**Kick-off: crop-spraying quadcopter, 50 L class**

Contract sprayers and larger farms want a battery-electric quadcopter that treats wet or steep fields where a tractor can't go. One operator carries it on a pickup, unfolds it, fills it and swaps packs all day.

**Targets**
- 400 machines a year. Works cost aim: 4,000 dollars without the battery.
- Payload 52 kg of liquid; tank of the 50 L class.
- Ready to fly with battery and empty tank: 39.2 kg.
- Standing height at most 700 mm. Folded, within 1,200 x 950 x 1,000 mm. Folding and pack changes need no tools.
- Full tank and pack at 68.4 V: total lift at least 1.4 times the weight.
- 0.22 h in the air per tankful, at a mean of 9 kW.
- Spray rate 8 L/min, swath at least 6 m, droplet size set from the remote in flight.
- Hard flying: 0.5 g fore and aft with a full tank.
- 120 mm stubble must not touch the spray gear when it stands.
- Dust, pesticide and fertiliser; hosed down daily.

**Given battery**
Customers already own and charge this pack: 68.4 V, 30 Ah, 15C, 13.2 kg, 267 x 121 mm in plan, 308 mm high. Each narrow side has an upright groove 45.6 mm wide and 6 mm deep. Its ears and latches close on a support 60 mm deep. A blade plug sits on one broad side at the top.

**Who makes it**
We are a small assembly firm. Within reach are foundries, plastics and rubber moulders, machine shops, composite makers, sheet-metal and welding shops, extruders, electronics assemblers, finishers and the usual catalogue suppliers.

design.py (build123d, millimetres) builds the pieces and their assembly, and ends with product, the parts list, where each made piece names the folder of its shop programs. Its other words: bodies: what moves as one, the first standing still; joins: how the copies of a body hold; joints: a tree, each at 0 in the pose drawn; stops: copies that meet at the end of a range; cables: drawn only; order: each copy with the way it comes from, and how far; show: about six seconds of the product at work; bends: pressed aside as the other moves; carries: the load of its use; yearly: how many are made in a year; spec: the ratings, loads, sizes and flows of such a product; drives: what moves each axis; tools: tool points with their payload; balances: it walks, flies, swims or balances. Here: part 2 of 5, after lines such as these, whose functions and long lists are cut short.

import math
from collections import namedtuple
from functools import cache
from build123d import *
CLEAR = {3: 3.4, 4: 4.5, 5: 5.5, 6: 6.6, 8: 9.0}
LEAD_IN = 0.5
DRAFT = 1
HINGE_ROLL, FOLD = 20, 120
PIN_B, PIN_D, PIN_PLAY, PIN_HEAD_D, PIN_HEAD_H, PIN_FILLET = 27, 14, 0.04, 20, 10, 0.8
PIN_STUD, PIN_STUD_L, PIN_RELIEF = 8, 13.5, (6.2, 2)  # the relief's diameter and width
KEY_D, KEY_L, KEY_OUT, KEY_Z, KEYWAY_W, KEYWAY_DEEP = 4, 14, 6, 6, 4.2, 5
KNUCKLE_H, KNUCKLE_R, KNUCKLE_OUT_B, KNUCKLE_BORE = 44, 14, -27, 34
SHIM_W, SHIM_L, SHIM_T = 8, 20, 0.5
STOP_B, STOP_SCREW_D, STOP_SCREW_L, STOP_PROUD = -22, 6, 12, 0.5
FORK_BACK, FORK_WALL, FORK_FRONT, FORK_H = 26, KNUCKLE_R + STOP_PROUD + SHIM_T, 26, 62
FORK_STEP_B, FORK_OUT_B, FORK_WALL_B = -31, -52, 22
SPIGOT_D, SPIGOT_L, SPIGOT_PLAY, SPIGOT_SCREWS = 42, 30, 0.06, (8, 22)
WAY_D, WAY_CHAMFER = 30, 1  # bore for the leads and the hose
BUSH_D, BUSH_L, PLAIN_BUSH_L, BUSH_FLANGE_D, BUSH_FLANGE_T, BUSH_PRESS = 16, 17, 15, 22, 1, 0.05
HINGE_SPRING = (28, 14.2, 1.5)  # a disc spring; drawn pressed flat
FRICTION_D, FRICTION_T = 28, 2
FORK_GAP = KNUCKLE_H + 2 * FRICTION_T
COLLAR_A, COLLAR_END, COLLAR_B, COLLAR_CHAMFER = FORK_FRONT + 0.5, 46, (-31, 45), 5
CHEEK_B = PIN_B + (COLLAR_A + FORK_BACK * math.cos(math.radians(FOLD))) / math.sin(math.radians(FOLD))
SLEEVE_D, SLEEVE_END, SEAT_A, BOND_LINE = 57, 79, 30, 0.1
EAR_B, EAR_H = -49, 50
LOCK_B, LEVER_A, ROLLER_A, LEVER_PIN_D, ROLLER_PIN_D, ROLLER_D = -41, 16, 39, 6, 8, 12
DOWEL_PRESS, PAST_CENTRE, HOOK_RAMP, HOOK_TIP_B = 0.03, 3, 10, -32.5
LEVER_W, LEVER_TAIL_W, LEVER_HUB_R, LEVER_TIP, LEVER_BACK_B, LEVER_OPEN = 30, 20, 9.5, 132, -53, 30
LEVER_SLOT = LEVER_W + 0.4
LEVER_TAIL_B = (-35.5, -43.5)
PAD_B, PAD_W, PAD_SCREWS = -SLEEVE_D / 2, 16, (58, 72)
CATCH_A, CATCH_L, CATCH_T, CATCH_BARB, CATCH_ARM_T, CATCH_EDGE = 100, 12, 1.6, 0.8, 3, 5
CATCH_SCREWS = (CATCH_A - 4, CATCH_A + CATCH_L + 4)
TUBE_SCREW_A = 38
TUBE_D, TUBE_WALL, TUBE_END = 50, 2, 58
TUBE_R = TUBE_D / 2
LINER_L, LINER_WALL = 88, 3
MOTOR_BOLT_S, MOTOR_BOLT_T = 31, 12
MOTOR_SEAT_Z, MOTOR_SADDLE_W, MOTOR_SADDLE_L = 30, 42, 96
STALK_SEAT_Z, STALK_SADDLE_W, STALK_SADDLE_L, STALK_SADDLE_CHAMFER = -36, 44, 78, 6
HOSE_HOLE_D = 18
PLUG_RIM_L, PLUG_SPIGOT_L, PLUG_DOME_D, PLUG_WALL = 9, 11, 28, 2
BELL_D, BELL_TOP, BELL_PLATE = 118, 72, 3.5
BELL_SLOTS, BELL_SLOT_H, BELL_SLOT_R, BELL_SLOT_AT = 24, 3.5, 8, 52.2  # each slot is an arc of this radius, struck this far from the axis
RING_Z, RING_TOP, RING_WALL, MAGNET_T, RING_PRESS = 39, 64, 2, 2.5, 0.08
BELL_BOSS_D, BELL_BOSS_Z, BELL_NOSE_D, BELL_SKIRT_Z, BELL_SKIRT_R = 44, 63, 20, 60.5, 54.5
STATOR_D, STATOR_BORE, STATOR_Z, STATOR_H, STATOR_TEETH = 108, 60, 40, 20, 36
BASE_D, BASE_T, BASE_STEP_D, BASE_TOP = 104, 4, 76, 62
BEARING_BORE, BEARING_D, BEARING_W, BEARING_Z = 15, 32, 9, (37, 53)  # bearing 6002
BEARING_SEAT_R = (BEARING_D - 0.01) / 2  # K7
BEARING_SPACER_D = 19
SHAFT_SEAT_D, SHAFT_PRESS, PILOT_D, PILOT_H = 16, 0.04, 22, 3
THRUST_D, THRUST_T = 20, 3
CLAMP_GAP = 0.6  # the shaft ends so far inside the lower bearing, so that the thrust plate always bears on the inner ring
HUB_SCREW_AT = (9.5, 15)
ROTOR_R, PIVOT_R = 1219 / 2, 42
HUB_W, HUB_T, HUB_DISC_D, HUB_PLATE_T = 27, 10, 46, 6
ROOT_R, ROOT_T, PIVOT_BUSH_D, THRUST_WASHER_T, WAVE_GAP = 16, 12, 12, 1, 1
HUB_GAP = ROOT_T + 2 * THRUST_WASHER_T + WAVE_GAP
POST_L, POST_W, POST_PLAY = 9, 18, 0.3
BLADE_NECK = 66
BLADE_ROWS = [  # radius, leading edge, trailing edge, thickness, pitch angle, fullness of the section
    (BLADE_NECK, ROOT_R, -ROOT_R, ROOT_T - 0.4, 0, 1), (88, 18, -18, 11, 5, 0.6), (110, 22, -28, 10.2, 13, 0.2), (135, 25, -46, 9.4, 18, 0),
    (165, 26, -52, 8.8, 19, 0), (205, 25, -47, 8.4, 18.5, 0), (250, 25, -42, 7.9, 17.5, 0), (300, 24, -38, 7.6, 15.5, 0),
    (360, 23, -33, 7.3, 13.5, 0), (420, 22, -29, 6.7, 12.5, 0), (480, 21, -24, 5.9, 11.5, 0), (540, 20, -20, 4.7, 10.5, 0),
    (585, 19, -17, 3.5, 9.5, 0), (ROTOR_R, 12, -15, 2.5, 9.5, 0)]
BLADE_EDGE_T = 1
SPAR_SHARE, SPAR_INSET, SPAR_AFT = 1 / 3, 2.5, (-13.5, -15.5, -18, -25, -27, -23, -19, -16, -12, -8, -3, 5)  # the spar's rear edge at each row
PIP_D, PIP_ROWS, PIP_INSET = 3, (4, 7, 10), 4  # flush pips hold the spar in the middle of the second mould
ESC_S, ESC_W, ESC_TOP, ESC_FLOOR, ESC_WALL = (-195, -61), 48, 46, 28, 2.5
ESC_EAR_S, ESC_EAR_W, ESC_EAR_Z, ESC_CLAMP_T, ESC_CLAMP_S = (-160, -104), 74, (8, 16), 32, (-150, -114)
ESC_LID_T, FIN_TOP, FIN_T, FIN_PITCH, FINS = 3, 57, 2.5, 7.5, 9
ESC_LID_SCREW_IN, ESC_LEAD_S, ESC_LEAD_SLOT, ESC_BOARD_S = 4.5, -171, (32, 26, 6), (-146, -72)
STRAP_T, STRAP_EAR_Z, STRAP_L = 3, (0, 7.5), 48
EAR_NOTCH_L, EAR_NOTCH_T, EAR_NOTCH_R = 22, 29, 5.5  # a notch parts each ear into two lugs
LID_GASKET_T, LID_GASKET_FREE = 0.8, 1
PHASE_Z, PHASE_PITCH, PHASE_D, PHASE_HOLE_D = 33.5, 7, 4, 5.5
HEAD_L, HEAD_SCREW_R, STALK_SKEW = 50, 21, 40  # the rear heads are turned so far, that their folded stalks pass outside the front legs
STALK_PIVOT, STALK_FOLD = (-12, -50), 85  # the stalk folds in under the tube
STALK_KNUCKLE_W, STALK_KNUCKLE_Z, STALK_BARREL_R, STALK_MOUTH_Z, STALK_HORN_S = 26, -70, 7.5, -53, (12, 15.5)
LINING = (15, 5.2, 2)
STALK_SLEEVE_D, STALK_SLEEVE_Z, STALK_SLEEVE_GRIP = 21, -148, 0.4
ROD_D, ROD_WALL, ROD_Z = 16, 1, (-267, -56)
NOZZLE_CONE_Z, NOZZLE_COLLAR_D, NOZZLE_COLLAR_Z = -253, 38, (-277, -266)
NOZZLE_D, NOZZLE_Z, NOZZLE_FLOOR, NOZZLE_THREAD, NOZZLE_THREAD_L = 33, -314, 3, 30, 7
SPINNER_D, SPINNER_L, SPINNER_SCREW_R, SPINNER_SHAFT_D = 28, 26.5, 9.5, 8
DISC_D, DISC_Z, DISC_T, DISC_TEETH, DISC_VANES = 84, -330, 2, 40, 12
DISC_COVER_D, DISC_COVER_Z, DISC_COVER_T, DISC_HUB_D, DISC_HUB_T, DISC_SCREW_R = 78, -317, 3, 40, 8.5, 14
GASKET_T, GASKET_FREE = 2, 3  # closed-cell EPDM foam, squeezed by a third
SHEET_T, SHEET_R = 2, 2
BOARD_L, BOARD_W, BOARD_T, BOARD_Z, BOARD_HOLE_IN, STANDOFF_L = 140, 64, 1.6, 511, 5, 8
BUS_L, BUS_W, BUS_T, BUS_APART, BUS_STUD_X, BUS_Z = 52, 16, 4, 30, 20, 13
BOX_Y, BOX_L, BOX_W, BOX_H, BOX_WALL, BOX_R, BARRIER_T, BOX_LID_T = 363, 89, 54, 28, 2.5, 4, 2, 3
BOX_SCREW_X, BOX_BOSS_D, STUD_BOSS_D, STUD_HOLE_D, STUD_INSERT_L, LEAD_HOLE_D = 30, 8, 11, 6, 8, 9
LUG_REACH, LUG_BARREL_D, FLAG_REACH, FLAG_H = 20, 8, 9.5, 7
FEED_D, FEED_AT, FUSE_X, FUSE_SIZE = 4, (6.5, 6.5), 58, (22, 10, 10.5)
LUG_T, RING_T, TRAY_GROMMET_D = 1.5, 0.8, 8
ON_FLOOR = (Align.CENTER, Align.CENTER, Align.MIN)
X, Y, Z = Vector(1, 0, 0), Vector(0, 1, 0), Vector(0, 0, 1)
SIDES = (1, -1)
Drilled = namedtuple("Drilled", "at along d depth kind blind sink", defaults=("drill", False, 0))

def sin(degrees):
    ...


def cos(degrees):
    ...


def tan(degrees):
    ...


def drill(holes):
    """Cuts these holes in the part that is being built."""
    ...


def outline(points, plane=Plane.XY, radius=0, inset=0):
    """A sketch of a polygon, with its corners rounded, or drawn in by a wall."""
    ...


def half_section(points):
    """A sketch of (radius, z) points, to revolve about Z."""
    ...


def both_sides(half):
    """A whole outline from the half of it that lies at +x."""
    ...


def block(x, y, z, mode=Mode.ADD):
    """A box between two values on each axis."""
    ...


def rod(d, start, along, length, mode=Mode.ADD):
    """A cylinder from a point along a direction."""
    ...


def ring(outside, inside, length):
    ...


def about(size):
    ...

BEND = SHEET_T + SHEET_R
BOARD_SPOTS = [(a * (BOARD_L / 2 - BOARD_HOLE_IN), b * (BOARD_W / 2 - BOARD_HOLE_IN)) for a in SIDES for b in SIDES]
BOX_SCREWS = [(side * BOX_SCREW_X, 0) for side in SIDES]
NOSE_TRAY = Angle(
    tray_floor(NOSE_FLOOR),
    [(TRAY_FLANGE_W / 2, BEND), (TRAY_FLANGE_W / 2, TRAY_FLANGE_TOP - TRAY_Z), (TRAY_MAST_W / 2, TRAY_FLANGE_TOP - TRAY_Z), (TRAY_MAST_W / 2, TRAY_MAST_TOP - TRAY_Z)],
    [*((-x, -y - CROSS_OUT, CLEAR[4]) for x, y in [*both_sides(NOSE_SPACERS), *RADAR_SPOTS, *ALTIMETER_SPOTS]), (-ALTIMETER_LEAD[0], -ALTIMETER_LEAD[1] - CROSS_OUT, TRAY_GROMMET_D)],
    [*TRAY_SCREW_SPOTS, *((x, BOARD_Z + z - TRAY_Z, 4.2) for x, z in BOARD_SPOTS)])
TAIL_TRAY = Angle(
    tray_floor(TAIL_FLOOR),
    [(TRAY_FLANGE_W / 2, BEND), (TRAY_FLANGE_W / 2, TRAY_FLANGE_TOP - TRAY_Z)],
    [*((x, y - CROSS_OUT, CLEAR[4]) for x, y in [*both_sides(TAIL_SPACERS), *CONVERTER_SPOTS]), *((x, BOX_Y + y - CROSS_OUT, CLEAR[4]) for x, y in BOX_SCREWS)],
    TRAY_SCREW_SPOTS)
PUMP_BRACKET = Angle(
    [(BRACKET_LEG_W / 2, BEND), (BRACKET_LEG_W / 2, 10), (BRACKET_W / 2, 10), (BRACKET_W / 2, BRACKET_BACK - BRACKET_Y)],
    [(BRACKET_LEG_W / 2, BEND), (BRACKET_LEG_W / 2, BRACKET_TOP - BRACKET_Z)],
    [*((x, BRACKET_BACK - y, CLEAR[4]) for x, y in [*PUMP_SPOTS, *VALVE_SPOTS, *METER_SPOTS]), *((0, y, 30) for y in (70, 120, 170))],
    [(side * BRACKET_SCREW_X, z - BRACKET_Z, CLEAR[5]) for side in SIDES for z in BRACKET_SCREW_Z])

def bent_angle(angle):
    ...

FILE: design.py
def make_nose_tray():
    return bent_angle(NOSE_TRAY)


def make_tail_tray():
    return bent_angle(TAIL_TRAY)


def make_pump_bracket():
    return bent_angle(PUMP_BRACKET)


BUS_HOLES = [(x, 0, CLEAR[5]) for x in (-BUS_STUD_X, 0, BUS_STUD_X)]
BUS_CORNER = 3


def make_bus_bar():
    with BuildPart() as part:
        with BuildSketch():
            RectangleRounded(BUS_L, BUS_W, BUS_CORNER)
        extrude(amount=BUS_T)
        drill([Drilled((x, y, 0), Z, d, BUS_T) for x, y, d in BUS_HOLES])
    return part.part


# The bus box stands on z = 0, the plus bar toward -y.
POLES = (-BUS_APART / 2, BUS_APART / 2)
STUDS = [(side * BUS_STUD_X, y) for y in POLES for side in SIDES]
BUS_TOP, LID_Z = BUS_Z + BUS_T, BOX_H + GASKET_T
LUG_LEVELS = (BUS_Z - LUG_BARREL_D / 2, BUS_TOP + LUG_BARREL_D / 2)
LEAD_HOLES = [Drilled((side * BOX_L / 2, y, z), -side * X, LEAD_HOLE_D, BOX_WALL + 0.5) for side in SIDES for y in POLES for z in LUG_LEVELS]
FEED_HOLES = [Drilled((side * BOX_L / 2, pole * FEED_AT[0], FEED_AT[1]), -side * X, PHASE_HOLE_D, BOX_WALL + 0.5) for side in SIDES for pole in SIDES]
STUD_HOLES = [Drilled((x, y, BUS_Z - LUG_T), -Z, STUD_HOLE_D, STUD_INSERT_L + 0.5, blind=True) for x, y in STUDS]
FLAG_SPOTS = [(side * FLAG_REACH, y) for y in POLES for side in SIDES]


def bus_box_room():
    """A chamber for each pole. The bars stand on four bosses; the lid's two bosses set the squeeze of its gasket."""
    width = BOX_W / 2 - BOX_WALL - BARRIER_T / 2
    with BuildPart() as part:
        with BuildSketch(Plane.XY.offset(BOX_H)):
            with Locations(*((0, side * (width + BARRIER_T) / 2) for side in SIDES)):
                RectangleRounded(BOX_L - 2 * BOX_WALL, width, BOX_R - BOX_WALL)
        extrude(amount=BOX_WALL - BOX_H, taper=DRAFT / 2)
    return part.part


@cache
def bus_box_moulding():
    with BuildPart() as part:
        with BuildSketch(Plane.XY.offset(BOX_H)):
            RectangleRounded(BOX_L, BOX_W, BOX_R)
        extrude(amount=-BOX_H, taper=DRAFT / 2)
        add(bus_box_room(), mode=Mode.SUBTRACT)
        for spots, d, top in ((STUDS, STUD_BOSS_D, BUS_Z - LUG_T), (BOX_SCREWS, BOX_BOSS_D, LID_Z)):
            with BuildSketch(Plane.XY.offset(top)):
                with Locations(*spots):
                    Circle(d / 2)
            extrude(amount=1 - top, taper=-DRAFT / 2)
        with BuildSketch(Plane.XY.offset(BUS_Z - LUG_T)):
            with Locations(*STUDS):
                Circle(STUD_HOLE_D / 2 - 0.3)
        extrude(amount=-STUD_INSERT_L, taper=DRAFT, mode=Mode.SUBTRACT)
        with BuildSketch():
            with Locations(*BOX_SCREWS):
                Circle(CLEAR[4] / 2)
        extrude(amount=LID_Z, taper=-0.6 * DRAFT, mode=Mode.SUBTRACT)
    return part.part


def make_bus_box():
    """Shuts the bars away from spray and fingers. Each lead leaves by a grommet in line with its lug, so no lug can turn."""
    with BuildPart() as part:
        add(bus_box_moulding())
        drill([*LEAD_HOLES, *FEED_HOLES, *STUD_HOLES])
    return part.part


BOX_WINDOW = (BOX_L - 2 * BOX_WALL - 2, 15, 2)  # length, width, corner radius


def make_bus_gasket():
    with BuildPart() as part:
        with BuildSketch():
            RectangleRounded(BOX_L, BOX_W, BOX_R)
            with Locations(*((0, y) for y in POLES)):
                RectangleRounded(*BOX_WINDOW, mode=Mode.SUBTRACT)
            with Locations(*BOX_SCREWS):
                Circle(BOX_BOSS_D / 2, mode=Mode.SUBTRACT)
        extrude(amount=GASKET_FREE)
    return part.part


def make_bus_lid():
    with BuildPart() as part:
        with BuildSketch():
            RectangleRounded(BOX_L, BOX_W, BOX_R)
        extrude(amount=BOX_LID_T)
        drill([Drilled((x, y, 0), Z, d, BOX_LID_T) for spots, d in ((BOX_SCREWS, CLEAR[4]), (FLAG_SPOTS, LEAD_HOLE_D)) for x, y in spots])
    return part.part


# The middle of each socket on the hub board; +x is the left side
SIDE_SOCKETS = {"pump": (51, 13), "front atomiser": (37, 13), "rear atomiser": (23, 13), "valve": (60, 0), "front motor": (62, -12), "rear motor": (51, -12),
                "controls": (15, -25), "meter": (63, 11)}
SOCKETS = {
    **{f"{hand} {name}": (side * x, y) for hand, side in (("left", 1), ("right", -1)) for name, (x, y) in SIDE_SOCKETS.items()},
    "supply": (0, 24), "enable": (9, 14), "avionics supply": (-41, -25), "flight controller": (0, -25), "obstacle radar": (-29, -25), "terrain radar": (29, -25),
    "radio receiver": (-53, -25), "positioning unit": (53, -25), "level gauge": (41, -25)}
WIRE_PITCH, WIRE_HOLE_D = 7.2, 2.8  # the spray supply's two cores are soldered in


def make_hub_board():
    with BuildPart() as part:
        Box(BOARD_L, BOARD_W, BOARD_T, align=ON_FLOOR)
        drill([Drilled((x, y, 0), Z, 3.2, BOARD_T) for x, y in BOARD_SPOTS])
        drill([Drilled(Vector(SOCKETS["supply"]) + Y * side * WIRE_PITCH / 2, Z, WIRE_HOLE_D, BOARD_T) for side in SIDES])
    return part.part


# ---------------------------------------------------------------- arm hinge and lock
LEVER_FLOOR_A = LEVER_A - LEVER_HUB_R - 0.1
SPIGOT_WAYS = [Vector(0, a * sin(HINGE_ROLL), b * cos(HINGE_ROLL)) for a in SIDES for b in SIDES]
FORK_HOLES = [
    Drilled((0, PIN_B, FORK_H / 2), -Z, PIN_HEAD_D, FORK_H, "ream", sink=PIN_HEAD_D + 2 * LEAD_IN),
    Drilled((LEVER_A, LOCK_B, FORK_H / 2), -Z, LEVER_PIN_D - DOWEL_PRESS, FORK_H, "ream", sink=LEVER_PIN_D + 2 * LEAD_IN),
    *(Drilled(X * -(FORK_BACK + step) + way * SPIGOT_D / 2, -way, 5, 8, "tap") for step in SPIGOT_SCREWS for way in SPIGOT_WAYS)]
STOP_L = 10  # the face of each cheek on which the folded arm's collar lands
KEYWAY_END = PIN_B - PIN_HEAD_D / 2 - KEY_OUT - KEYWAY_W / 2
FORK_PLAN = [(-FORK_BACK, FORK_STEP_B), (4, FORK_OUT_B), (FORK_FRONT, FORK_OUT_B), (FORK_FRONT, PIN_B - 8), (8, CHEEK_B),
             (-FORK_BACK + STOP_L * sin(FOLD), CHEEK_B - STOP_L * cos(FOLD)), (-FORK_BACK, CHEEK_B)]
INSIDE_R, DEEP_R = 4.5, 6.5


def make_hinge_fork():
    """The same fork serves all four corners: its spigot is tapped for each roll, and either cheek takes the pin's head and its key."""
    spigot_r, tip = (SPIGOT_D - SPIGOT_PLAY) / 2, FORK_BACK + SPIGOT_L
    with BuildPart() as part:
        extrude(outline(FORK_PLAN), FORK_H / 2, both=True)
        revolve(outline([(-FORK_BACK, 0), (-FORK_BACK, spigot_r), (LEAD_IN - tip, spigot_r), (-tip, spigot_r - LEAD_IN), (-tip, 0)]), Axis.X)
        for start, b, r in ((-FORK_WALL, FORK_STEP_B, DEEP_R), (-FORK_BACK, FORK_WALL_B, INSIDE_R)):
            with BuildSketch(Plane.YZ.offset(start)):
                with Locations((b + 50, 0)):
                    RectangleRounded(100, FORK_GAP, r)
            extrude(amount=FORK_FRONT - start, mode=Mode.SUBTRACT)
        with BuildSketch(Plane.YZ.offset(FORK_FRONT - WAY_CHAMFER)):
            with Locations((FORK_STEP_B + 50, 0)):
                RectangleRounded(100, FORK_GAP, DEEP_R)
        extrude(amount=WAY_CHAMFER, taper=-45, mode=Mode.SUBTRACT)
        block((LEVER_FLOOR_A, FORK_FRONT), (FORK_OUT_B, FORK_STEP_B), about(LEVER_SLOT), Mode.SUBTRACT)
        for side in SIDES:
            with BuildSketch(Plane.XY.offset(side * FORK_H / 2)):
                with Locations((0, (PIN_B + KEYWAY_END) / 2)):
                    SlotOverall(PIN_B - KEYWAY_END, KEYWAY_W, rotation=90)
            extrude(amount=-side * KEYWAY_DEEP, mode=Mode.SUBTRACT)
        drill([Drilled((-FORK_WALL, 0, 0), -X, WAY_D, tip, sink=WAY_D + 2 * WAY_CHAMFER), *FORK_HOLES])
    return part.part


def make_hinge_shim():
    """The open arm's stop screw lands on it. The screw is set with the arm folded, until the lever shuts tight, and set again as the lock wears."""
    with BuildPart() as part:
        with BuildSketch():
            RectangleRounded(SHIM_L, SHIM_W, 1)
        extrude(amount=SHIM_T)
    return part.part


SOCKET_HOLES = [
    Drilled((0, PIN_B, KNUCKLE_H / 2), -Z, BUSH_D, KNUCKLE_H, "ream", sink=BUSH_D + 2 * LEAD_IN),
    Drilled((ROLLER_A, LOCK_B, EAR_H / 2), -Z, ROLLER_PIN_D - DOWEL_PRESS, EAR_H, "ream", sink=ROLLER_PIN_D + 2 * LEAD_IN),
    Drilled((-KNUCKLE_R, STOP_B, 0), X, STOP_SCREW_D, STOP_SCREW_L + 2, "tap", True),
    *(Drilled((a, PAD_B, 0), Y, 3, 5, "tap") for a in PAD_SCREWS),
    Drilled((TUBE_SCREW_A, COLLAR_B[1], 0), -Y, 5, COLLAR_B[1] - TUBE_R + 1, "tap")]

def make_arm_socket():
    low, high = COLLAR_B
    h, c = FORK_H / 2, COLLAR_CHAMFER
    half = [(high, h - c), (high - c, h), (low + 6, h), (low, EAR_H / 2), (EAR_B, EAR_H / 2), (EAR_B, LEVER_SLOT / 2), (low, LEVER_SLOT / 2)]
    with BuildPart() as part:
        with BuildSketch() as knuckle:
            with Locations((-KNUCKLE_R, KNUCKLE_OUT_B)):
                Rectangle(COLLAR_A + KNUCKLE_R, PIN_B + KNUCKLE_R - KNUCKLE_OUT_B, align=Align.MIN)
            fillet(knuckle.vertices().group_by(Axis.X)[0].sort_by(Axis.Y)[-1], KNUCKLE_R)
        extrude(amount=KNUCKLE_H / 2, both=True)
        with BuildSketch(Plane.YZ.offset(COLLAR_A)) as collar:
            Polygon(*half, *((b, -z) for b, z in reversed(half)), align=None)
            fillet([v for v in collar.vertices() if abs(v.X - low) < 0.01 and abs(v.Y) > LEVER_SLOT / 2 + 1], 8.5)
        extrude(amount=COLLAR_END - COLLAR_A)
        with BuildSketch(Plane.YZ.offset(COLLAR_END)):
            Circle(SLEEVE_D / 2)
            flank = 2 * math.degrees(math.atan(PAD_W / SLEEVE_D))
            half_pad = [(PAD_B, PAD_W / 2), (PAD_B * cos(flank), -PAD_B * sin(flank))]
            Polygon(*((b, -z) for b, z in half_pad), (0, 0), *reversed(half_pad), align=None)
        extrude(amount=SLEEVE_END - COLLAR_END)
        seat = TUBE_D + 2 * BOND_LINE
        drill([Drilled((SLEEVE_END, 0, 0), -X, seat, SLEEVE_END - SEAT_A, sink=seat + 2 * LEAD_IN)])
        drill([Drilled((-KNUCKLE_R, 0, 0), X, KNUCKLE_BORE, KNUCKLE_R + SEAT_A, sink=KNUCKLE_BORE + 2 * WAY_CHAMFER), *SOCKET_HOLES])
    return part.part


# The pin's head slides in the upper cheek, where a cross pin keeps it from turning, and lies on the upper bush. The lock nut on its foot draws it down
# through the disc spring, and so presses the knuckle on the friction washer: 2300 N give 14 N m. Pin, spring and nut all stand still as the arm folds.
# The shank is solid through both cheeks: full thrust bends it with 170 MPa and presses the bushes with 35.
PIN_SHOULDER, PIN_WASHER = KNUCKLE_H / 2 + BUSH_FLANGE_T, (24, 8.4, 2)
PIN_L = PIN_SHOULDER + FORK_H / 2 + HINGE_SPRING[2] - 0.5
PIN_END = -PIN_L - PIN_STUD_L
CHEEK_T = (FORK_H - FORK_GAP) / 2
KEY_HOLE = Drilled((PIN_HEAD_D / 2, 0, KEY_Z), -X, KEY_D, KEY_L - KEY_OUT + 0.5, "drill", True)


def pin_section(stock=0):
    """From the head's top to the stud's end, with so much left on head and shank for grinding."""
    head, shank, stud = (PIN_HEAD_D - PIN_PLAY) / 2, (PIN_D - PIN_PLAY) / 2, PIN_STUD / 2
    return [(0, PIN_HEAD_H), (head - LEAD_IN, PIN_HEAD_H), (head + stock, PIN_HEAD_H - LEAD_IN - stock), (head + stock, LEAD_IN + stock), (head - LEAD_IN, 0), (shank + stock, 0),
            (shank + stock, LEAD_IN + stock - PIN_L), (shank - LEAD_IN, -PIN_L), (stud, -PIN_L), (stud, PIN_END + 0.8), (stud - 0.8, PIN_END), (0, PIN_END)]


def make_hinge_pin():
    with BuildPart() as part:
        revolve(half_section(pin_section()), Axis.Z)
        fillet(part.edges().filter_by(GeomType.CIRCLE).filter_by_position(Axis.Z, -0.1, 0.1).sort_by(SortBy.RADIUS)[0], PIN_FILLET)
        add(ring(PIN_D, *PIN_RELIEF).moved(Pos(0, 0, -PIN_L - PIN_RELIEF[1])), mode=Mode.SUBTRACT)
        drill([KEY_HOLE])
    return part.part


def bush_section(outside, inside, length):
    """A turned ring with a lead-in at both ends, from its top down."""
    r = outside / 2
    return [(r - 0.3, length), (r, length - 0.3), (r, 0.3), (r - 0.3, 0), (inside / 2, 0), (inside / 2, length)]


PIN_SLEEVE = (PIN_HEAD_D - PIN_PLAY, PIN_D, CHEEK_T)


def make_pin_sleeve():
    """Fills the lower cheek round the pin's foot."""
    with BuildPart() as part:
        revolve(half_section(bush_section(*PIN_SLEEVE)), Axis.Z)
    return part.part


FRICTION_WASHER = (FRICTION_D, PIN_HEAD_D + 0.2, FRICTION_T)

LEVER_HOLE = Drilled((LEVER_A, LOCK_B, LEVER_W / 2), -Z, LEVER_PIN_D + 0.05, LEVER_W, "ream", sink=LEVER_PIN_D + 2 * LEAD_IN)
LEVER_TAPER, LEVER_NARROWS = (56, 92), (78, 94)


def make_lock_lever():
    """The ramp of its hook draws the arm home from 2 degrees short. The hook ends past centre, so the arm's load keeps it shut. Its heel stops it when open."""
    inner, outer = LEVER_TAIL_B
    hook, r = ROLLER_A + ROLLER_D / 2 / cos(PAST_CENTRE), LEVER_HUB_R
    heel = (LEVER_A - r * cos(LEVER_OPEN), LOCK_B - r * sin(LEVER_OPEN))
    notch = [(ROLLER_A - ROLLER_D / 2 - 2, LOCK_B - ROLLER_D / 2), (hook + ROLLER_D / 2 * tan(PAST_CENTRE), LOCK_B - ROLLER_D / 2)]
    over = (hook - LEVER_A) * sin(PAST_CENTRE)
    crest = (hook - over * tan(PAST_CENTRE), LOCK_B + over)
    tip = crest[0] + (HOOK_TIP_B - crest[1]) * tan(HOOK_RAMP)
    horn = [(tip + 7, inner), (tip + 3, HOOK_TIP_B), (tip, HOOK_TIP_B), crest]
    shoulder = (LEVER_A + r * sin(20), LOCK_B + r * cos(20))
    hollows = [*notch, horn[0], (LEVER_TAPER[1], outer), (LEVER_TIP - 12, outer)]
    with BuildPart() as part:
        with BuildSketch() as side:
            Polygon(heel, (heel[0] + (heel[1] - LEVER_BACK_B) * tan(LEVER_OPEN), LEVER_BACK_B), (LEVER_TAPER[0], LEVER_BACK_B), (LEVER_TAPER[1], outer),
                    (LEVER_TIP - 12, outer), (LEVER_TIP, outer - 3), (LEVER_TIP, outer + 2), (LEVER_TIP - 14, inner),
                    *horn, notch[1], notch[0], (notch[0][0], LOCK_B + 6), shoulder, align=None)
            with Locations((LEVER_A, LOCK_B)):
                Circle(r)
            fillet([v for v in side.vertices() if min(math.dist((v.X, v.Y), p) for p in hollows) < 0.01], 3.9)
        extrude(amount=LEVER_W / 2, both=True)
        top = [(0, LEVER_W / 2), (LEVER_NARROWS[0], LEVER_W / 2), (LEVER_NARROWS[1], LEVER_TAIL_W / 2), (LEVER_TIP, LEVER_TAIL_W / 2)]
        with BuildSketch(Plane.XZ) as plan:
            add(outline([*top, *((a, -c) for a, c in reversed(top))]))
            fillet([v for v in plan.vertices() if abs(v.X - LEVER_NARROWS[1]) < 0.01], 10)
        extrude(amount=70, both=True, mode=Mode.INTERSECT)
        drill([LEVER_HOLE])
    return part.part


# The catch and its arm lie on z = 0, the fingers up; X is that of the hinge.
CATCH_B = PAD_B - CATCH_ARM_T
FINGER_Y = LEVER_TAIL_W / 2 + 0.2
BARB_Z = CATCH_B - LEVER_TAIL_B[1] + 0.1
BARB_L = 6
CATCH_ARM_ENDS = (PAD_SCREWS[0] - CATCH_EDGE, CATCH_SCREWS[1] + CATCH_EDGE)
CATCH_ARM_HOLES = [*(Drilled((a, 0, CATCH_ARM_T), -Z, CLEAR[3], CATCH_ARM_T) for a in PAD_SCREWS), *(Drilled((a, 0, CATCH_ARM_T), -Z, 3, CATCH_ARM_T, "tap") for a in CATCH_SCREWS)]


def catch_arm_plan():
    start, end = CATCH_ARM_ENDS
    with BuildSketch() as sketch:
        with Locations(((start + end) / 2, 0)):
            RectangleRounded(end - start, PAD_W, 3)
    return sketch.sketch


def make_catch_arm():
    with BuildPart() as part:
        extrude(catch_arm_plan(), CATCH_ARM_T)
        drill(CATCH_ARM_HOLES)
    return part.part


def make_lock_catch():
    """Two fingers that snap over the lever's tail, and let go at about 50 N. The windows under the barbs let the core out."""
    middle, outer = CATCH_A + CATCH_L / 2, FINGER_Y + CATCH_T
    plan = [(CATCH_SCREWS[0] - CATCH_EDGE, CATCH_EDGE), (CATCH_A, outer), (CATCH_A + CATCH_L, outer), (CATCH_SCREWS[1] + CATCH_EDGE, CATCH_EDGE)]
    with BuildPart() as part:
        extrude(outline([*plan, *((x, -y) for x, y in reversed(plan))]), CATCH_T, dir=Z)
        for side in SIDES:
            with BuildSketch(Plane((middle, side * (FINGER_Y + CATCH_T / 2), CATCH_T))):
                Rectangle(CATCH_L, CATCH_T)
            extrude(amount=BARB_Z + 3.5 - CATCH_T, taper=0.5)
            barb = [(FINGER_Y + 0.4, BARB_Z - 0.6), (FINGER_Y - CATCH_BARB, BARB_Z + 0.6), (FINGER_Y - CATCH_BARB, BARB_Z + 1), (FINGER_Y + 0.4, BARB_Z + 3.4)]
            extrude(outline([(side * y, z) for y, z in barb], Plane.YZ.offset(middle)), BARB_L / 2, both=True)
            block((middle - BARB_L / 2 - 0.5, middle + BARB_L / 2 + 0.5), (side * (FINGER_Y - 2.5), side * FINGER_Y), (0, CATCH_T), Mode.SUBTRACT)
        drill([Drilled((a, 0, 0), Z, CLEAR[3], CATCH_T) for a in CATCH_SCREWS])
    return part.part


# ---------------------------------------------------------------- arm end
MOTOR_BOLTS = [(a * MOTOR_BOLT_S, b * MOTOR_BOLT_T) for a in SIDES for b in SIDES]
HEAD_SCREWS = [(a * HEAD_SCREW_R * cos(STALK_SKEW / 2), b * HEAD_SCREW_R * sin(STALK_SKEW / 2)) for a in SIDES for b in SIDES]
HEAD_TAPS = [(a * HEAD_SCREW_R * cos(k * STALK_SKEW), b * HEAD_SCREW_R * sin(k * STALK_SKEW)) for a in SIDES for b in SIDES for k in (0.5, 1.5)]  # for all four corners
BOLT_SEAT_Z = STALK_SEAT_Z + 5.5
LINER_STOCK = TUBE_D - 2 * TUBE_WALL
LINER_D, LINER_BORE = LINER_STOCK - 2 * BOND_LINE, LINER_STOCK - 2 * LINER_WALL
LINER_HOLES = [*(Drilled((s, t, TUBE_R), -Z, CLEAR[5], TUBE_D) for s, t in MOTOR_BOLTS), Drilled((0, 0, -TUBE_R), Z, HOSE_HOLE_D, 10)]
MOTOR_SADDLE_HOLES = [Drilled((s, t, MOTOR_SEAT_Z), -Z, CLEAR[5], 12) for s, t in MOTOR_BOLTS]
STALK_SADDLE_HOLES = [
    *(Drilled((s, t, STALK_SEAT_Z), Z, CLEAR[5], 18) for s, t in MOTOR_BOLTS),
    *(Drilled((s, t, STALK_SEAT_Z), Z, 4, 13 + abs(t) / 2, "tap") for s, t in HEAD_TAPS),
    Drilled((0, 0, STALK_SEAT_Z), Z, HOSE_HOLE_D, 14)]
BOLT_POCKET_D = 10


def make_tube_liner():
    """Keeps the motor bolts from crushing the carbon tube."""
    with BuildPart() as part:
        end, r = LINER_L / 2, LINER_D / 2
        revolve(outline([(-end, LINER_BORE / 2), (-end, r - LEAD_IN), (LEAD_IN - end, r), (end - LEAD_IN, r), (end, r - LEAD_IN), (end, LINER_BORE / 2)]), Axis.X)
        drill(LINER_HOLES)
    return part.part


def saddle_section(width, seat_z):
    """A block on the tube with a flat face at seat_z; the horns end in a land."""
    horn = math.copysign(math.sqrt(TUBE_R ** 2 - (width / 2 - 1.5) ** 2), seat_z)
    with BuildSketch(Plane.YZ) as sketch:
        with Locations((0, (seat_z + horn) / 2)):
            Rectangle(width, abs(seat_z - horn))
        Circle(TUBE_R, mode=Mode.SUBTRACT)
    return sketch.sketch


def make_motor_saddle():
    with BuildPart() as part:
        extrude(saddle_section(MOTOR_SADDLE_W, MOTOR_SEAT_Z), MOTOR_SADDLE_L / 2, both=True)
        drill(MOTOR_SADDLE_HOLES)
    return part.part


def make_stalk_saddle():
    with BuildPart() as part:
        extrude(saddle_section(STALK_SADDLE_W, STALK_SEAT_Z), STALK_SADDLE_L / 2, both=True)
        chamfer(part.edges().filter_by(Axis.Y).group_by(Axis.Z)[0], STALK_SADDLE_CHAMFER)
        drill(STALK_SADDLE_HOLES)
        drill([Drilled((s, t, STALK_SEAT_Z), Z, BOLT_POCKET_D, BOLT_SEAT_Z - STALK_SEAT_Z) for s, t in MOTOR_BOLTS])
    return part.part


PLUG_R, DOME_R = TUBE_R - TUBE_WALL - BOND_LINE, PLUG_DOME_D / 2
PLUG_OUTSIDE = [(0, PLUG_RIM_L + 7), (DOME_R - 5, PLUG_RIM_L + 6), (DOME_R, PLUG_RIM_L + 3), (DOME_R + 0.3, PLUG_RIM_L), (TUBE_R - 4, PLUG_RIM_L),
                (TUBE_R - 0.2, PLUG_RIM_L - 4), (TUBE_R, 0), (PLUG_R, 0), (PLUG_R - 0.12, -PLUG_SPIGOT_L)]
PLUG_INSIDE = [(PLUG_R - PLUG_WALL + 0.3, -PLUG_SPIGOT_L), (PLUG_R - PLUG_WALL + 0.1, PLUG_RIM_L - 4), (PLUG_R - PLUG_WALL - 1.5, PLUG_RIM_L - PLUG_WALL),
               (DOME_R - PLUG_WALL, PLUG_RIM_L - PLUG_WALL), (DOME_R - PLUG_WALL - 0.2, PLUG_RIM_L + 2), (DOME_R - 6, PLUG_RIM_L + 4), (0, PLUG_RIM_L + 5)]


def make_tube_plug():
    """Its Z runs out along the tube. Under it stands an eye."""
    with BuildPart() as part:
        revolve(half_section([*PLUG_OUTSIDE, *PLUG_INSIDE]), Axis.Z)
        with BuildSketch():
            with Locations((TUBE_R + 4, 0)):
                RectangleRounded(14, 15, 4)
            with Locations((TUBE_R + 5, 0)):
                Circle(3.5, mode=Mode.SUBTRACT)
        extrude(amount=3)
    return part.part


# ---------------------------------------------------------------- motor
BASE_HUB_R = STATOR_BORE / 2 - 0.03
BASE_OUTSIDE = [(BASE_HUB_R - LEAD_IN, BASE_TOP), (BASE_HUB_R, BASE_TOP - LEAD_IN), (BASE_HUB_R, STATOR_Z), (BASE_STEP_D / 2, STATOR_Z),
                (BASE_STEP_D / 2, MOTOR_SEAT_Z + BASE_T), (BASE_D / 2, MOTOR_SEAT_Z + BASE_T), (BASE_D / 2, MOTOR_SEAT_Z)]
BASE_LAND_R = BEARING_D / 2 - 2
BASE_INSIDE = [(BEARING_SEAT_R + LEAD_IN, BASE_TOP), (BEARING_SEAT_R, BASE_TOP - LEAD_IN), (BEARING_SEAT_R, BEARING_Z[1]), (BASE_LAND_R, BEARING_Z[1]),
               (BASE_LAND_R, BEARING_Z[0] + BEARING_W), (BEARING_SEAT_R, BEARING_Z[0] + BEARING_W), (BEARING_SEAT_R, MOTOR_SEAT_Z + LEAD_IN), (BEARING_SEAT_R + LEAD_IN, MOTOR_SEAT_Z)]
BASE_HOLES = [
    *(Drilled((s, t, MOTOR_SEAT_Z), Z, 5, STATOR_Z - MOTOR_SEAT_Z, "tap") for s, t in MOTOR_BOLTS),
    *(Drilled((23 * cos(a), 23 * sin(a), MOTOR_SEAT_Z), Z, 9, BASE_TOP - MOTOR_SEAT_Z) for a in range(0, 360, 30))]
BASE_VENTS = [Drilled((45 * cos(a), 45 * sin(a), MOTOR_SEAT_Z), Z, 9, BASE_T) for a in range(-150, 151, 20)]
LEAD_NOTCH = (BASE_STEP_D / 2 + 1, 22)  # from the axis, width


def make_motor_base():
    with BuildPart() as part:
        revolve(half_section([*BASE_OUTSIDE, *reversed(BASE_INSIDE)]), Axis.Z)
        drill([*BASE_HOLES, *BASE_VENTS])
        with BuildSketch(Plane.XY.offset(MOTOR_SEAT_Z)):
            with Locations((-LEAD_NOTCH[0] - 15, 0)):
                RectangleRounded(30, LEAD_NOTCH[1], INSIDE_R)
        extrude(amount=BASE_T, mode=Mode.SUBTRACT)
    return part.part


RING_BORE_R = BELL_D / 2 - RING_WALL
BELL_UNDER = BELL_TOP - BELL_PLATE
HUB_SCREWS = [(a * HUB_SCREW_AT[0], b * HUB_SCREW_AT[1]) for a in SIDES for b in SIDES]
BELL_HOLES = [Drilled((x, y, BELL_BOSS_Z), Z, 5, BELL_TOP - BELL_BOSS_Z, "tap") for x, y in HUB_SCREWS]
BELL_SPIGOT_R = RING_BORE_R + RING_PRESS / 2
BELL_SECTION = [(SHAFT_SEAT_D / 2 + LEAD_IN, BELL_TOP), (BELL_D / 2 - 2, BELL_TOP), (BELL_D / 2, BELL_TOP - 2), (BELL_D / 2, RING_TOP), (BELL_SPIGOT_R, RING_TOP),
                (BELL_SPIGOT_R, BELL_SKIRT_Z + LEAD_IN), (BELL_SPIGOT_R - LEAD_IN, BELL_SKIRT_Z), (BELL_SKIRT_R, BELL_SKIRT_Z), (BELL_SKIRT_R, BELL_UNDER),
                (BELL_BOSS_D / 2, BELL_UNDER), (BELL_BOSS_D / 2, BELL_BOSS_Z), (BELL_NOSE_D / 2, BELL_BOSS_Z), (BELL_NOSE_D / 2, BASE_TOP), (SHAFT_SEAT_D / 2, BASE_TOP),
                (SHAFT_SEAT_D / 2, BELL_TOP - LEAD_IN)]


def make_motor_bell():
    """The rotor's top. The magnet ring is pressed, with retaining compound, on an unbroken spigot that runs 0.5 outside the stator and 0.5 above it.
    The slots over the spigot draw the cooling air through the winding. The thrust screw clamps its nose between the shaft's flange and the upper bearing."""
    with BuildPart() as part:
        revolve(half_section(BELL_SECTION), Axis.Z)
        with BuildSketch(Plane.XY.offset(BELL_UNDER)):
            with PolarLocations(BELL_SLOT_AT, BELL_SLOTS):
                Circle(BELL_SLOT_R)
        extrude(amount=-BELL_SLOT_H, mode=Mode.SUBTRACT)
        drill(BELL_HOLES)
    return part.part


SHAFT_END = BEARING_Z[0] + CLAMP_GAP
SHAFT_SEAT_R = (SHAFT_SEAT_D + SHAFT_PRESS) / 2
SHAFT_SECTION = [(0, BELL_TOP + PILOT_H), (PILOT_D / 2 - LEAD_IN - 0.02, BELL_TOP + PILOT_H), (PILOT_D / 2 - 0.02, BELL_TOP + PILOT_H - LEAD_IN), (PILOT_D / 2 - 0.02, BELL_TOP),
                 (SHAFT_SEAT_R, BELL_TOP), (SHAFT_SEAT_R, BASE_TOP + 2 * LEAD_IN), (BEARING_BORE / 2, BASE_TOP + 0.3),
                 (BEARING_BORE / 2, SHAFT_END + LEAD_IN), (BEARING_BORE / 2 - LEAD_IN, SHAFT_END), (0, SHAFT_END)]
SHAFT_HOLE = Drilled((0, 0, SHAFT_END), Z, 6, 13, "tap", True)


def make_motor_shaft():
    with BuildPart() as part:
        revolve(half_section(SHAFT_SECTION), Axis.Z)
        drill([SHAFT_HOLE])
    return part.part


BEARING_SPACER = (BEARING_SPACER_D, BEARING_BORE + 0.1, BEARING_Z[1] - BEARING_Z[0] - BEARING_W)


def make_bearing_spacer():
    """Between the inner rings, as long as the land between the outer ones: the thrust screw clamps through it and not through the balls."""
    with BuildPart() as part:
        revolve(half_section(bush_section(*BEARING_SPACER)), Axis.Z)
    return part.part


def make_thrust_plate():
    """Under the lower bearing's inner ring: the rotor's lift hangs on it."""
    return ring(THRUST_D, CLEAR[6], THRUST_T)


# ---------------------------------------------------------------- rotor
POST_R = PIVOT_R - ROOT_R - POST_PLAY
HUB_HOLES = [
    *(Drilled((side * PIVOT_R, 0, HUB_T), -Z, 8, HUB_T, "tap") for side in SIDES),
    *(Drilled((x, y, HUB_T), -Z, CLEAR[5], HUB_T) for x, y in HUB_SCREWS)]
HUB_PLATE_HOLES = [Drilled((side * PIVOT_R, 0, HUB_PLATE_T), -Z, 8.4, HUB_PLATE_T, sink=17.9) for side in SIDES]
HUB_PLATE_W, HUB_RECESS = 24, (54, 14, 2)


def make_rotor_hub():
    """The two posts carry the hub plate and stop the folded blades."""
    with BuildPart() as part:
        with BuildSketch() as plan:
            SlotCenterToCenter(2 * PIVOT_R, HUB_W)
            Circle(HUB_DISC_D / 2)
            fillet([v for v in plan.vertices() if 1 < abs(v.X) < HUB_DISC_D / 2 and abs(v.Y) > 1], 8)
        extrude(amount=HUB_T)
        with BuildSketch(Plane.XY.offset(HUB_T)):
            with Locations(*((side * (POST_R - POST_L / 2), 0) for side in SIDES)):
                RectangleRounded(POST_L, POST_W, 1)
        extrude(amount=HUB_GAP)
        drill([Drilled((0, 0, 0), Z, PILOT_D, PILOT_H + 1, sink=PILOT_D + 2 * LEAD_IN), *HUB_HOLES])
    return part.part


def make_hub_plate():
    with BuildPart() as part:
        with BuildSketch():
            SlotCenterToCenter(2 * PIVOT_R + 3, HUB_PLATE_W)
        extrude(amount=HUB_PLATE_T)
        with BuildSketch(Plane.XY.offset(HUB_PLATE_T)):
            SlotOverall(*HUB_RECESS[:2])
        extrude(amount=-HUB_RECESS[2], mode=Mode.SUBTRACT)
        drill(HUB_PLATE_HOLES)
    return part.part


PIVOT_BUSH = (PIVOT_BUSH_D, 8.2, HUB_GAP)


def make_pivot_bush():
    with BuildPart() as part:
        revolve(half_section(bush_section(*PIVOT_BUSH)), Axis.Z)
    return part.part


CHORD_STEPS = (0, 0.04, 0.12, 0.25, 0.42, 0.6, 0.8, 1)


def airfoil(row, aft=None):
    """The upper and the lower curve of a blade's section, from the leading edge aft, or of its spar if that ends at aft.
    It is thickest at a quarter of the chord, and both edges end in an upright land."""
    radius, lead, trail, thick, pitch, full = row
    front, rear, share = (lead, trail, 1) if aft is None else (lead - SPAR_INSET, aft, SPAR_SHARE)
    curves = []
    for side in SIDES:
        points = []
        for step in CHORD_STEPS:
            y = front + (rear - front) * step
            u = (lead - y) / (lead - trail)
            wing = 3.08 * math.sqrt(u) * (1 - u) ** 1.5
            body = BLADE_EDGE_T + (thick - BLADE_EDGE_T) * (full * (0.8 + 0.2 * min(1, 3 * math.sqrt(u * (1 - u)))) + (1 - full) * wing)
            camber = 0.035 * (lead - trail) * (1 - full) * 4 * u * (1 - u)
            points.append(Vector(radius - PIVOT_R, y, (y - lead / 3) * tan(pitch) + camber + side * share * body / 2))
        curves.append(points)
    return curves


def blade_section(upper, lower):
    spline = lambda points: Edge.make_spline(points, parameters=[math.sqrt(u) for u in CHORD_STEPS])
    return Face(Wire([spline(upper), Edge.make_line(upper[-1], lower[-1]), spline(lower), Edge.make_line(lower[0], upper[0])]))


BLADE_BORE = PIVOT_BUSH_D + 0.2
BLADE_CURVES = [airfoil(row) for row in BLADE_ROWS]
SPAR_CURVES = [airfoil(row, aft) for row, aft in zip(BLADE_ROWS, SPAR_AFT)]
PIPS = [(BLADE_ROWS[k][0] - PIVOT_R, y) for k in PIP_ROWS for y in (BLADE_ROWS[k][1] - SPAR_INSET - PIP_INSET, SPAR_AFT[k] + PIP_INSET)]


@cache
def blade_wing(spar=False):
    with BuildPart() as part:
        loft([blade_section(*curves) for curves in (SPAR_CURVES if spar else BLADE_CURVES)])
    return part.part


def blade_root(spar=False):
    """The eye and the neck, with draft both ways from a land at the parting."""
    r, high = ROOT_R + 0.2 - SPAR_INSET * spar, ROOT_T / 2 * (SPAR_SHARE if spar else 1)
    flank = [(r - high * tan(DRAFT), -high), (r, -BLADE_EDGE_T), (r, BLADE_EDGE_T), (r - high * tan(DRAFT), high)]
    with BuildPart() as part:
        revolve(half_section([(0, -high), *flank, (0, high)]), Axis.Z)
        extrude(outline(both_sides(flank), Plane.YZ), BLADE_NECK - PIVOT_R + 1, dir=X)
        rod(BLADE_BORE, (0, 0, -ROOT_T), Z, 2 * ROOT_T, Mode.SUBTRACT)
    return part.part


def pip_pins():
    with BuildPart() as part:
        with Locations(*PIPS):
            Cylinder(PIP_D / 2, 4 * ROOT_T)
    return part.part


@cache
def spar_pips():
    with BuildPart() as part:
        add(pip_pins())
        add(blade_wing(), mode=Mode.INTERSECT)
    return part.part


@cache
def make_left_spar():
    with BuildPart() as part:
        add(blade_wing(spar=True))
        add(blade_root(spar=True))
        add(spar_pips())
    return part.part


@cache
def make_left_blade():
    """Its origin is the pivot. It turns counter-clockwise seen from above. With its spar it is solid throughout,
    and its outer half is thick enough in torsion not to flutter at the rotor's top speed."""
    with BuildPart() as part:
        add(blade_wing())
        add(blade_root())
        add(pip_pins(), mode=Mode.SUBTRACT)
        add(blade_wing(spar=True), mode=Mode.SUBTRACT)
        add(blade_root(spar=True), mode=Mode.SUBTRACT)
    return part.part


def other_hand(piece):
    """The mirror image: two of the four rotors must turn the other way, or the machine would spin."""
    with BuildPart() as part:
        add(piece)
        mirror(about=Plane.XZ, mode=Mode.REPLACE)
    return part.part


def make_right_spar():
    return other_hand(make_left_spar())


def make_right_blade():
    return other_hand(make_left_blade())


# ---------------------------------------------------------------- speed controller box
ESC_L, ESC_MIDDLE = ESC_S[1] - ESC_S[0], sum(ESC_S) / 2
ESC_CLAMPS = [(s, side * ESC_CLAMP_T) for s in ESC_CLAMP_S for side in SIDES]
ESC_LID_SCREWS = [(ESC_MIDDLE + a * (ESC_L / 2 - ESC_LID_SCREW_IN), b * (ESC_W / 2 - ESC_LID_SCREW_IN)) for a in SIDES for b in SIDES]
ESC_CASE_HOLES = [
    *(Drilled((s, t, ESC_EAR_Z[1]), -Z, 4, ESC_EAR_Z[1] - ESC_EAR_Z[0], "tap") for s, t in ESC_CLAMPS),
    *(Drilled((s, t, ESC_TOP), -Z, 3, 7, "tap", True) for s, t in ESC_LID_SCREWS),
    *(Drilled((ESC_S[1], k * PHASE_PITCH, PHASE_Z), -X, PHASE_HOLE_D, ESC_WALL + 1) for k in (-1, 0, 1))]
ESC_LID_HOLES = [Drilled((s, t, ESC_TOP + ESC_LID_T), -Z, CLEAR[3], ESC_LID_T) for s, t in ESC_LID_SCREWS]
STRAP_HOLES = [Drilled((s - sum(ESC_CLAMP_S) / 2, t, STRAP_EAR_Z[1]), -Z, CLEAR[4], STRAP_EAR_Z[1] - STRAP_EAR_Z[0]) for s, t in ESC_CLAMPS]


def esc_section():
    low, high = ESC_EAR_Z
    with BuildSketch(Plane.YZ) as sketch:
        Polygon(*both_sides([(ESC_EAR_W / 2, low), (ESC_EAR_W / 2, high), (ESC_W / 2, high), (ESC_W / 2, ESC_TOP)]), align=None)
        Circle(TUBE_R, mode=Mode.SUBTRACT)
    return sketch.sketch


def ear_notches(s):
    with BuildSketch() as sketch:
        with Locations(*((s, side * (EAR_NOTCH_T + EAR_NOTCH_L / 2)) for side in SIDES)):
            RectangleRounded(EAR_NOTCH_L, EAR_NOTCH_L, EAR_NOTCH_R)
    return sketch.sketch


def make_controller_case():
    with BuildPart() as part:
        extrude(esc_section().moved(Pos(ESC_S[0], 0, 0)), ESC_L, dir=X)
        for ends in ((ESC_S[0], ESC_EAR_S[0]), (ESC_EAR_S[1], ESC_S[1])):
            block(ends, about(ESC_EAR_W), (0, ESC_EAR_Z[1]), Mode.SUBTRACT)
        extrude(ear_notches(sum(ESC_CLAMP_S) / 2), ESC_EAR_Z[1], mode=Mode.SUBTRACT)
        with BuildSketch(Plane.XY.offset(ESC_FLOOR)) as pocket:
            with Locations((ESC_MIDDLE, 0)):
                Rectangle(ESC_L - 2 * ESC_WALL, ESC_W - 2 * ESC_WALL)
            with Locations(*ESC_LID_SCREWS):
                Rectangle(8, 8, mode=Mode.SUBTRACT)
            fillet([v for v in pocket.vertices() if abs(v.Y) > ESC_W / 2 - ESC_WALL - 0.01 or abs(v.X - ESC_MIDDLE) > ESC_L / 2 - ESC_WALL - 0.01], 3.2)
        extrude(amount=ESC_TOP - ESC_FLOOR, mode=Mode.SUBTRACT)
        with BuildSketch(Plane.XY.offset(ESC_FLOOR)):
            with Locations((ESC_LEAD_S, 0)):
                RectangleRounded(*ESC_LEAD_SLOT)
        extrude(amount=-10, mode=Mode.SUBTRACT)
        drill(ESC_CASE_HOLES)
    return part.part


# start, width and top: the fins over the power stage, a plain hump, and the ribs over the phase terminals
LID_RIBS = [*((ESC_S[0] + 9 + k * FIN_PITCH, FIN_T, FIN_TOP) for k in range(FINS)), (-118, 20, FIN_TOP - 2), (-92, 6, FIN_TOP - 2), (-80, 6, FIN_TOP - 4)]

def make_controller_lid():
    deck = ESC_TOP + ESC_LID_T
    with BuildPart() as part:
        block(ESC_S, about(ESC_W), (ESC_TOP, deck))
        for start, width, top in LID_RIBS:
            block((start, start + width), about(ESC_W), (deck, top))
        drill(ESC_LID_HOLES)
    return part.part


def make_lid_gasket():
    """A sheet of heat-conducting silicone: it seals the rim, and takes the power stage's heat to the fins."""
    with BuildPart() as part:
        with BuildSketch():
            RectangleRounded(ESC_L, ESC_W, 1)
        extrude(amount=LID_GASKET_FREE)
        drill([Drilled((s - ESC_MIDDLE, t, 0), Z, CLEAR[3], LID_GASKET_FREE) for s, t in ESC_LID_SCREWS])
    return part.part


def strap_section():
    low, high = STRAP_EAR_Z
    with BuildSketch(Plane.YZ) as sketch:
        Circle(TUBE_R + STRAP_T)
        Rectangle(ESC_EAR_W, TUBE_D, align=(Align.CENTER, Align.MIN), mode=Mode.SUBTRACT)
        with Locations((0, (low + high) / 2)):
            Rectangle(ESC_EAR_W, high - low)
        Circle(TUBE_R, mode=Mode.SUBTRACT)
        Rectangle(TUBE_D, TUBE_D, align=(Align.CENTER, Align.MIN), mode=Mode.SUBTRACT)
    return sketch.sketch


def make_controller_strap():
    with BuildPart() as part:
        extrude(strap_section(), STRAP_L / 2, both=True)
        extrude(ear_notches(0), STRAP_EAR_Z[1], mode=Mode.SUBTRACT)
        drill(STRAP_HOLES)
    return part.part


# ---------------------------------------------------------------- stalk and atomiser
HEAD_W = STALK_KNUCKLE_W + 2 * (LINING[2] + SHEET_T)
HEAD_UNDER, HEAD_DROP, CHEEK_R = STALK_SEAT_Z - SHEET_T, STALK_SEAT_Z - STALK_PIVOT[1], 9
HEAD_HOLES = [*((s, t, CLEAR[4]) for s, t in HEAD_SCREWS), (0, 0, HOSE_HOLE_D)]


def head_cheek():
    """A cheek from its bend to its edge, with the hole for the bolt."""
    low, pivot = HEAD_DROP + CHEEK_R, STALK_PIVOT[0]
    with BuildSketch() as sketch:
        Polygon((-HEAD_L / 2, BEND), (HEAD_L / 2, BEND), (HEAD_L / 2, 3 * BEND), (HEAD_L / 2 - 8, low), (pivot - CHEEK_R - 2, low), (-HEAD_L / 2, 3 * BEND), align=None)
        fillet(sketch.vertices().group_by(Axis.Y)[-1], 5)
        with Locations((pivot, HEAD_DROP)):
            Circle(CLEAR[5] / 2, mode=Mode.SUBTRACT)
    return sketch.sketch


def make_stalk_head():
    """A clevis of sheet, drawn with its cheeks up. The bolt draws them onto the knuckle's linings: 600 N hold the stalk with 2.3 N m against the 0.6 of its weight."""
    with BuildPart() as part:
        with BuildSketch(Plane.YZ):
            with Locations((0, HEAD_W / 2)):
                RectangleRounded(HEAD_W, HEAD_W, BEND)
                RectangleRounded(HEAD_W - 2 * SHEET_T, HEAD_W - 2 * SHEET_T, SHEET_R, mode=Mode.SUBTRACT)
            Rectangle(HEAD_W, BEND, align=(Align.CENTER, Align.MIN), mode=Mode.INTERSECT)
        extrude(amount=HEAD_L / 2, both=True)
        for side in SIDES:
            extrude(Plane.XZ.offset(side * HEAD_W / 2) * head_cheek(), SHEET_T, dir=Y * side)
        drill([Drilled((s, t, 0), Z, d, SHEET_T) for s, t, d in HEAD_HOLES])
    return part.part


ROD_SEAT = ROD_D + BOND_LINE
STALK_KNUCKLE_HOLES = [
    Drilled((STALK_PIVOT[0], STALK_KNUCKLE_W / 2, STALK_PIVOT[1]), -Y, 5.1, STALK_KNUCKLE_W, sink=5.1 + 2 * LEAD_IN),
    Drilled((0, 0, STALK_KNUCKLE_Z), Z, ROD_D - 2 * ROD_WALL, HEAD_UNDER - STALK_KNUCKLE_Z)]


def stalk_knuckle_section():
    """Its horn stands on the clevis when the stalk is down; its back lands on the inner screws' heads when it is folded."""
    (s, z), (inner, outer) = STALK_PIVOT, STALK_HORN_S
    rise = HEAD_UNDER - BUTTON_HEAD[4][1] - z
    back = [(s - (rise + down * cos(STALK_FOLD)) / sin(STALK_FOLD), z - down) for down in (4, 12)]
    with BuildSketch(Plane.XZ) as sketch:
        add(outline([STALK_PIVOT, (s - STALK_BARREL_R + 1, z), *back, (back[1][0] + 8, STALK_KNUCKLE_Z), (outer - 3, STALK_KNUCKLE_Z), (outer, STALK_KNUCKLE_Z + 8),
                     (outer, HEAD_UNDER), (inner, HEAD_UNDER), (inner - 2, STALK_MOUTH_Z), (s, STALK_MOUTH_Z)]))
        with Locations(STALK_PIVOT):
            Circle(STALK_BARREL_R)
    return sketch.sketch


def make_stalk_knuckle():
    """Hose and lead pass beside the bolt, and bend round its barrel as the stalk folds."""
    with BuildPart() as part:
        extrude(stalk_knuckle_section(), STALK_KNUCKLE_W / 2, both=True)
        drill([*STALK_KNUCKLE_HOLES, Drilled((0, 0, STALK_KNUCKLE_Z), Z, ROD_SEAT, ROD_Z[1] - STALK_KNUCKLE_Z, sink=ROD_SEAT + 2 * LEAD_IN)])
    return part.part


STALK_SLEEVE = (STALK_SLEEVE_D, ROD_D - STALK_SLEEVE_GRIP, STALK_KNUCKLE_Z - STALK_SLEEVE_Z)


def make_stalk_sleeve():
    """A grip, stretched over the rod. It carries no load."""
    return ring(*STALK_SLEEVE)


def make_stalk_rod():
    return ring(ROD_D, ROD_D - 2 * ROD_WALL, ROD_Z[1] - ROD_Z[0])


CAP_END = NOZZLE_COLLAR_Z[0] - NOZZLE_THREAD_L
CAP_RELIEF = (NOZZLE_THREAD / 2 - 0.8, 2)  # radius, width
NOZZLE_CAP_OUTSIDE = [(ROD_D / 2 + 2, NOZZLE_CONE_Z), (NOZZLE_COLLAR_D / 2, NOZZLE_COLLAR_Z[1]), (NOZZLE_COLLAR_D / 2, NOZZLE_COLLAR_Z[0]),
                      (CAP_RELIEF[0], NOZZLE_COLLAR_Z[0]), (CAP_RELIEF[0], NOZZLE_COLLAR_Z[0] - CAP_RELIEF[1]), (NOZZLE_THREAD / 2, NOZZLE_COLLAR_Z[0] - CAP_RELIEF[1]),
                      (NOZZLE_THREAD / 2, CAP_END + 0.8), (NOZZLE_THREAD / 2 - 0.8, CAP_END)]
NOZZLE_CAP_INSIDE = [(ROD_D / 2 + BOND_LINE / 2 + LEAD_IN, NOZZLE_CONE_Z), (ROD_D / 2 + BOND_LINE / 2, NOZZLE_CONE_Z - LEAD_IN), (ROD_D / 2 + BOND_LINE / 2, ROD_Z[0]),
                     (ROD_D / 2 - ROD_WALL, ROD_Z[0]), (ROD_D / 2 - ROD_WALL, ROD_Z[0] - 2), (12, ROD_Z[0] - 2), (12, CAP_END)]


def make_atomiser_cap():
    with BuildPart() as part:
        revolve(half_section([*NOZZLE_CAP_OUTSIDE, *reversed(NOZZLE_CAP_INSIDE)]), Axis.Z)
    return part.part


SPINNER_Z = NOZZLE_Z + NOZZLE_FLOOR
HOUSING_BORE_R = (NOZZLE_THREAD - 1.1) / 2
HOUSING_THREAD_Z = CAP_END - 1.5
HOUSING_MOUTH_D = 12
HOUSING_SECTION = [(NOZZLE_THREAD / 2, NOZZLE_COLLAR_Z[0]), (NOZZLE_D / 2, NOZZLE_COLLAR_Z[0]), (NOZZLE_D / 2, NOZZLE_Z + LEAD_IN), (NOZZLE_D / 2 - LEAD_IN, NOZZLE_Z),
                   (HOUSING_MOUTH_D / 2, NOZZLE_Z), (HOUSING_MOUTH_D / 2, SPINNER_Z), (HOUSING_BORE_R, SPINNER_Z), (HOUSING_BORE_R, HOUSING_THREAD_Z), (NOZZLE_THREAD / 2, HOUSING_THREAD_Z)]
HOUSING_HOLES = [Drilled((0, side * SPINNER_SCREW_R, NOZZLE_Z), Z, CLEAR[3], NOZZLE_FLOOR) for side in SIDES]


def make_atomiser_housing():
    with BuildPart() as part:
        revolve(half_section(HOUSING_SECTION), Axis.Z)
        drill(HOUSING_HOLES)
    return part.part


DISC_HUB_Z = DISC_COVER_Z - DISC_HUB_T
DISC_SCREWS = [(DISC_SCREW_R * cos(a), DISC_SCREW_R * sin(a)) for a in (0, 120, 240)]
DISC_COVER_OUTSIDE = [(DISC_HUB_D / 2, DISC_HUB_Z), (DISC_HUB_D / 2, DISC_COVER_Z - DISC_COVER_T), (DISC_COVER_D / 2, DISC_COVER_Z - DISC_COVER_T),
                      (DISC_COVER_D / 2, DISC_COVER_Z - 1), (DISC_COVER_D / 2 - 1, DISC_COVER_Z)]
DISC_COVER_HOLES = [Drilled((0, 0, DISC_HUB_Z), Z, SPINNER_SHAFT_D, DISC_HUB_T, "tap"), *(Drilled((x, y, DISC_HUB_Z), Z, 3, DISC_HUB_T, "tap") for x, y in DISC_SCREWS)]


def make_disc_cover():
    """Screws onto the hollow shaft, which runs clockwise seen from above and so tightens it. It roofs the disc's channels."""
    with BuildPart() as part:
        revolve(half_section([(0, DISC_HUB_Z), *DISC_COVER_OUTSIDE, (0, DISC_COVER_Z)]), Axis.Z)
        drill(DISC_COVER_HOLES)
    return part.part


def make_spray_disc():
    """Liquid from the shaft runs out between the vanes and breaks up on the teeth."""
    floor = Plane.XY.offset(DISC_Z + DISC_T)
    with BuildPart() as part:
        rod(DISC_D, (0, 0, DISC_Z), Z, DISC_T)
        with BuildSketch(floor):
            with PolarLocations(DISC_HUB_D / 2 + 9.5, DISC_VANES):
                Rectangle(16, 1.4)
            with PolarLocations(DISC_D / 2 - 1.5, DISC_TEETH):
                Rectangle(2, 3)
        extrude(amount=DISC_COVER_Z - DISC_COVER_T - 0.3 - DISC_Z - DISC_T, taper=DRAFT)
        with BuildSketch(floor):
            with Locations(*DISC_SCREWS):
                Circle(3.4)
        extrude(amount=DISC_HUB_Z - DISC_Z - DISC_T, taper=DRAFT)
        drill([Drilled((x, y, DISC_Z), Z, CLEAR[3], DISC_HUB_Z - DISC_Z) for x, y in DISC_SCREWS])
    return part.part
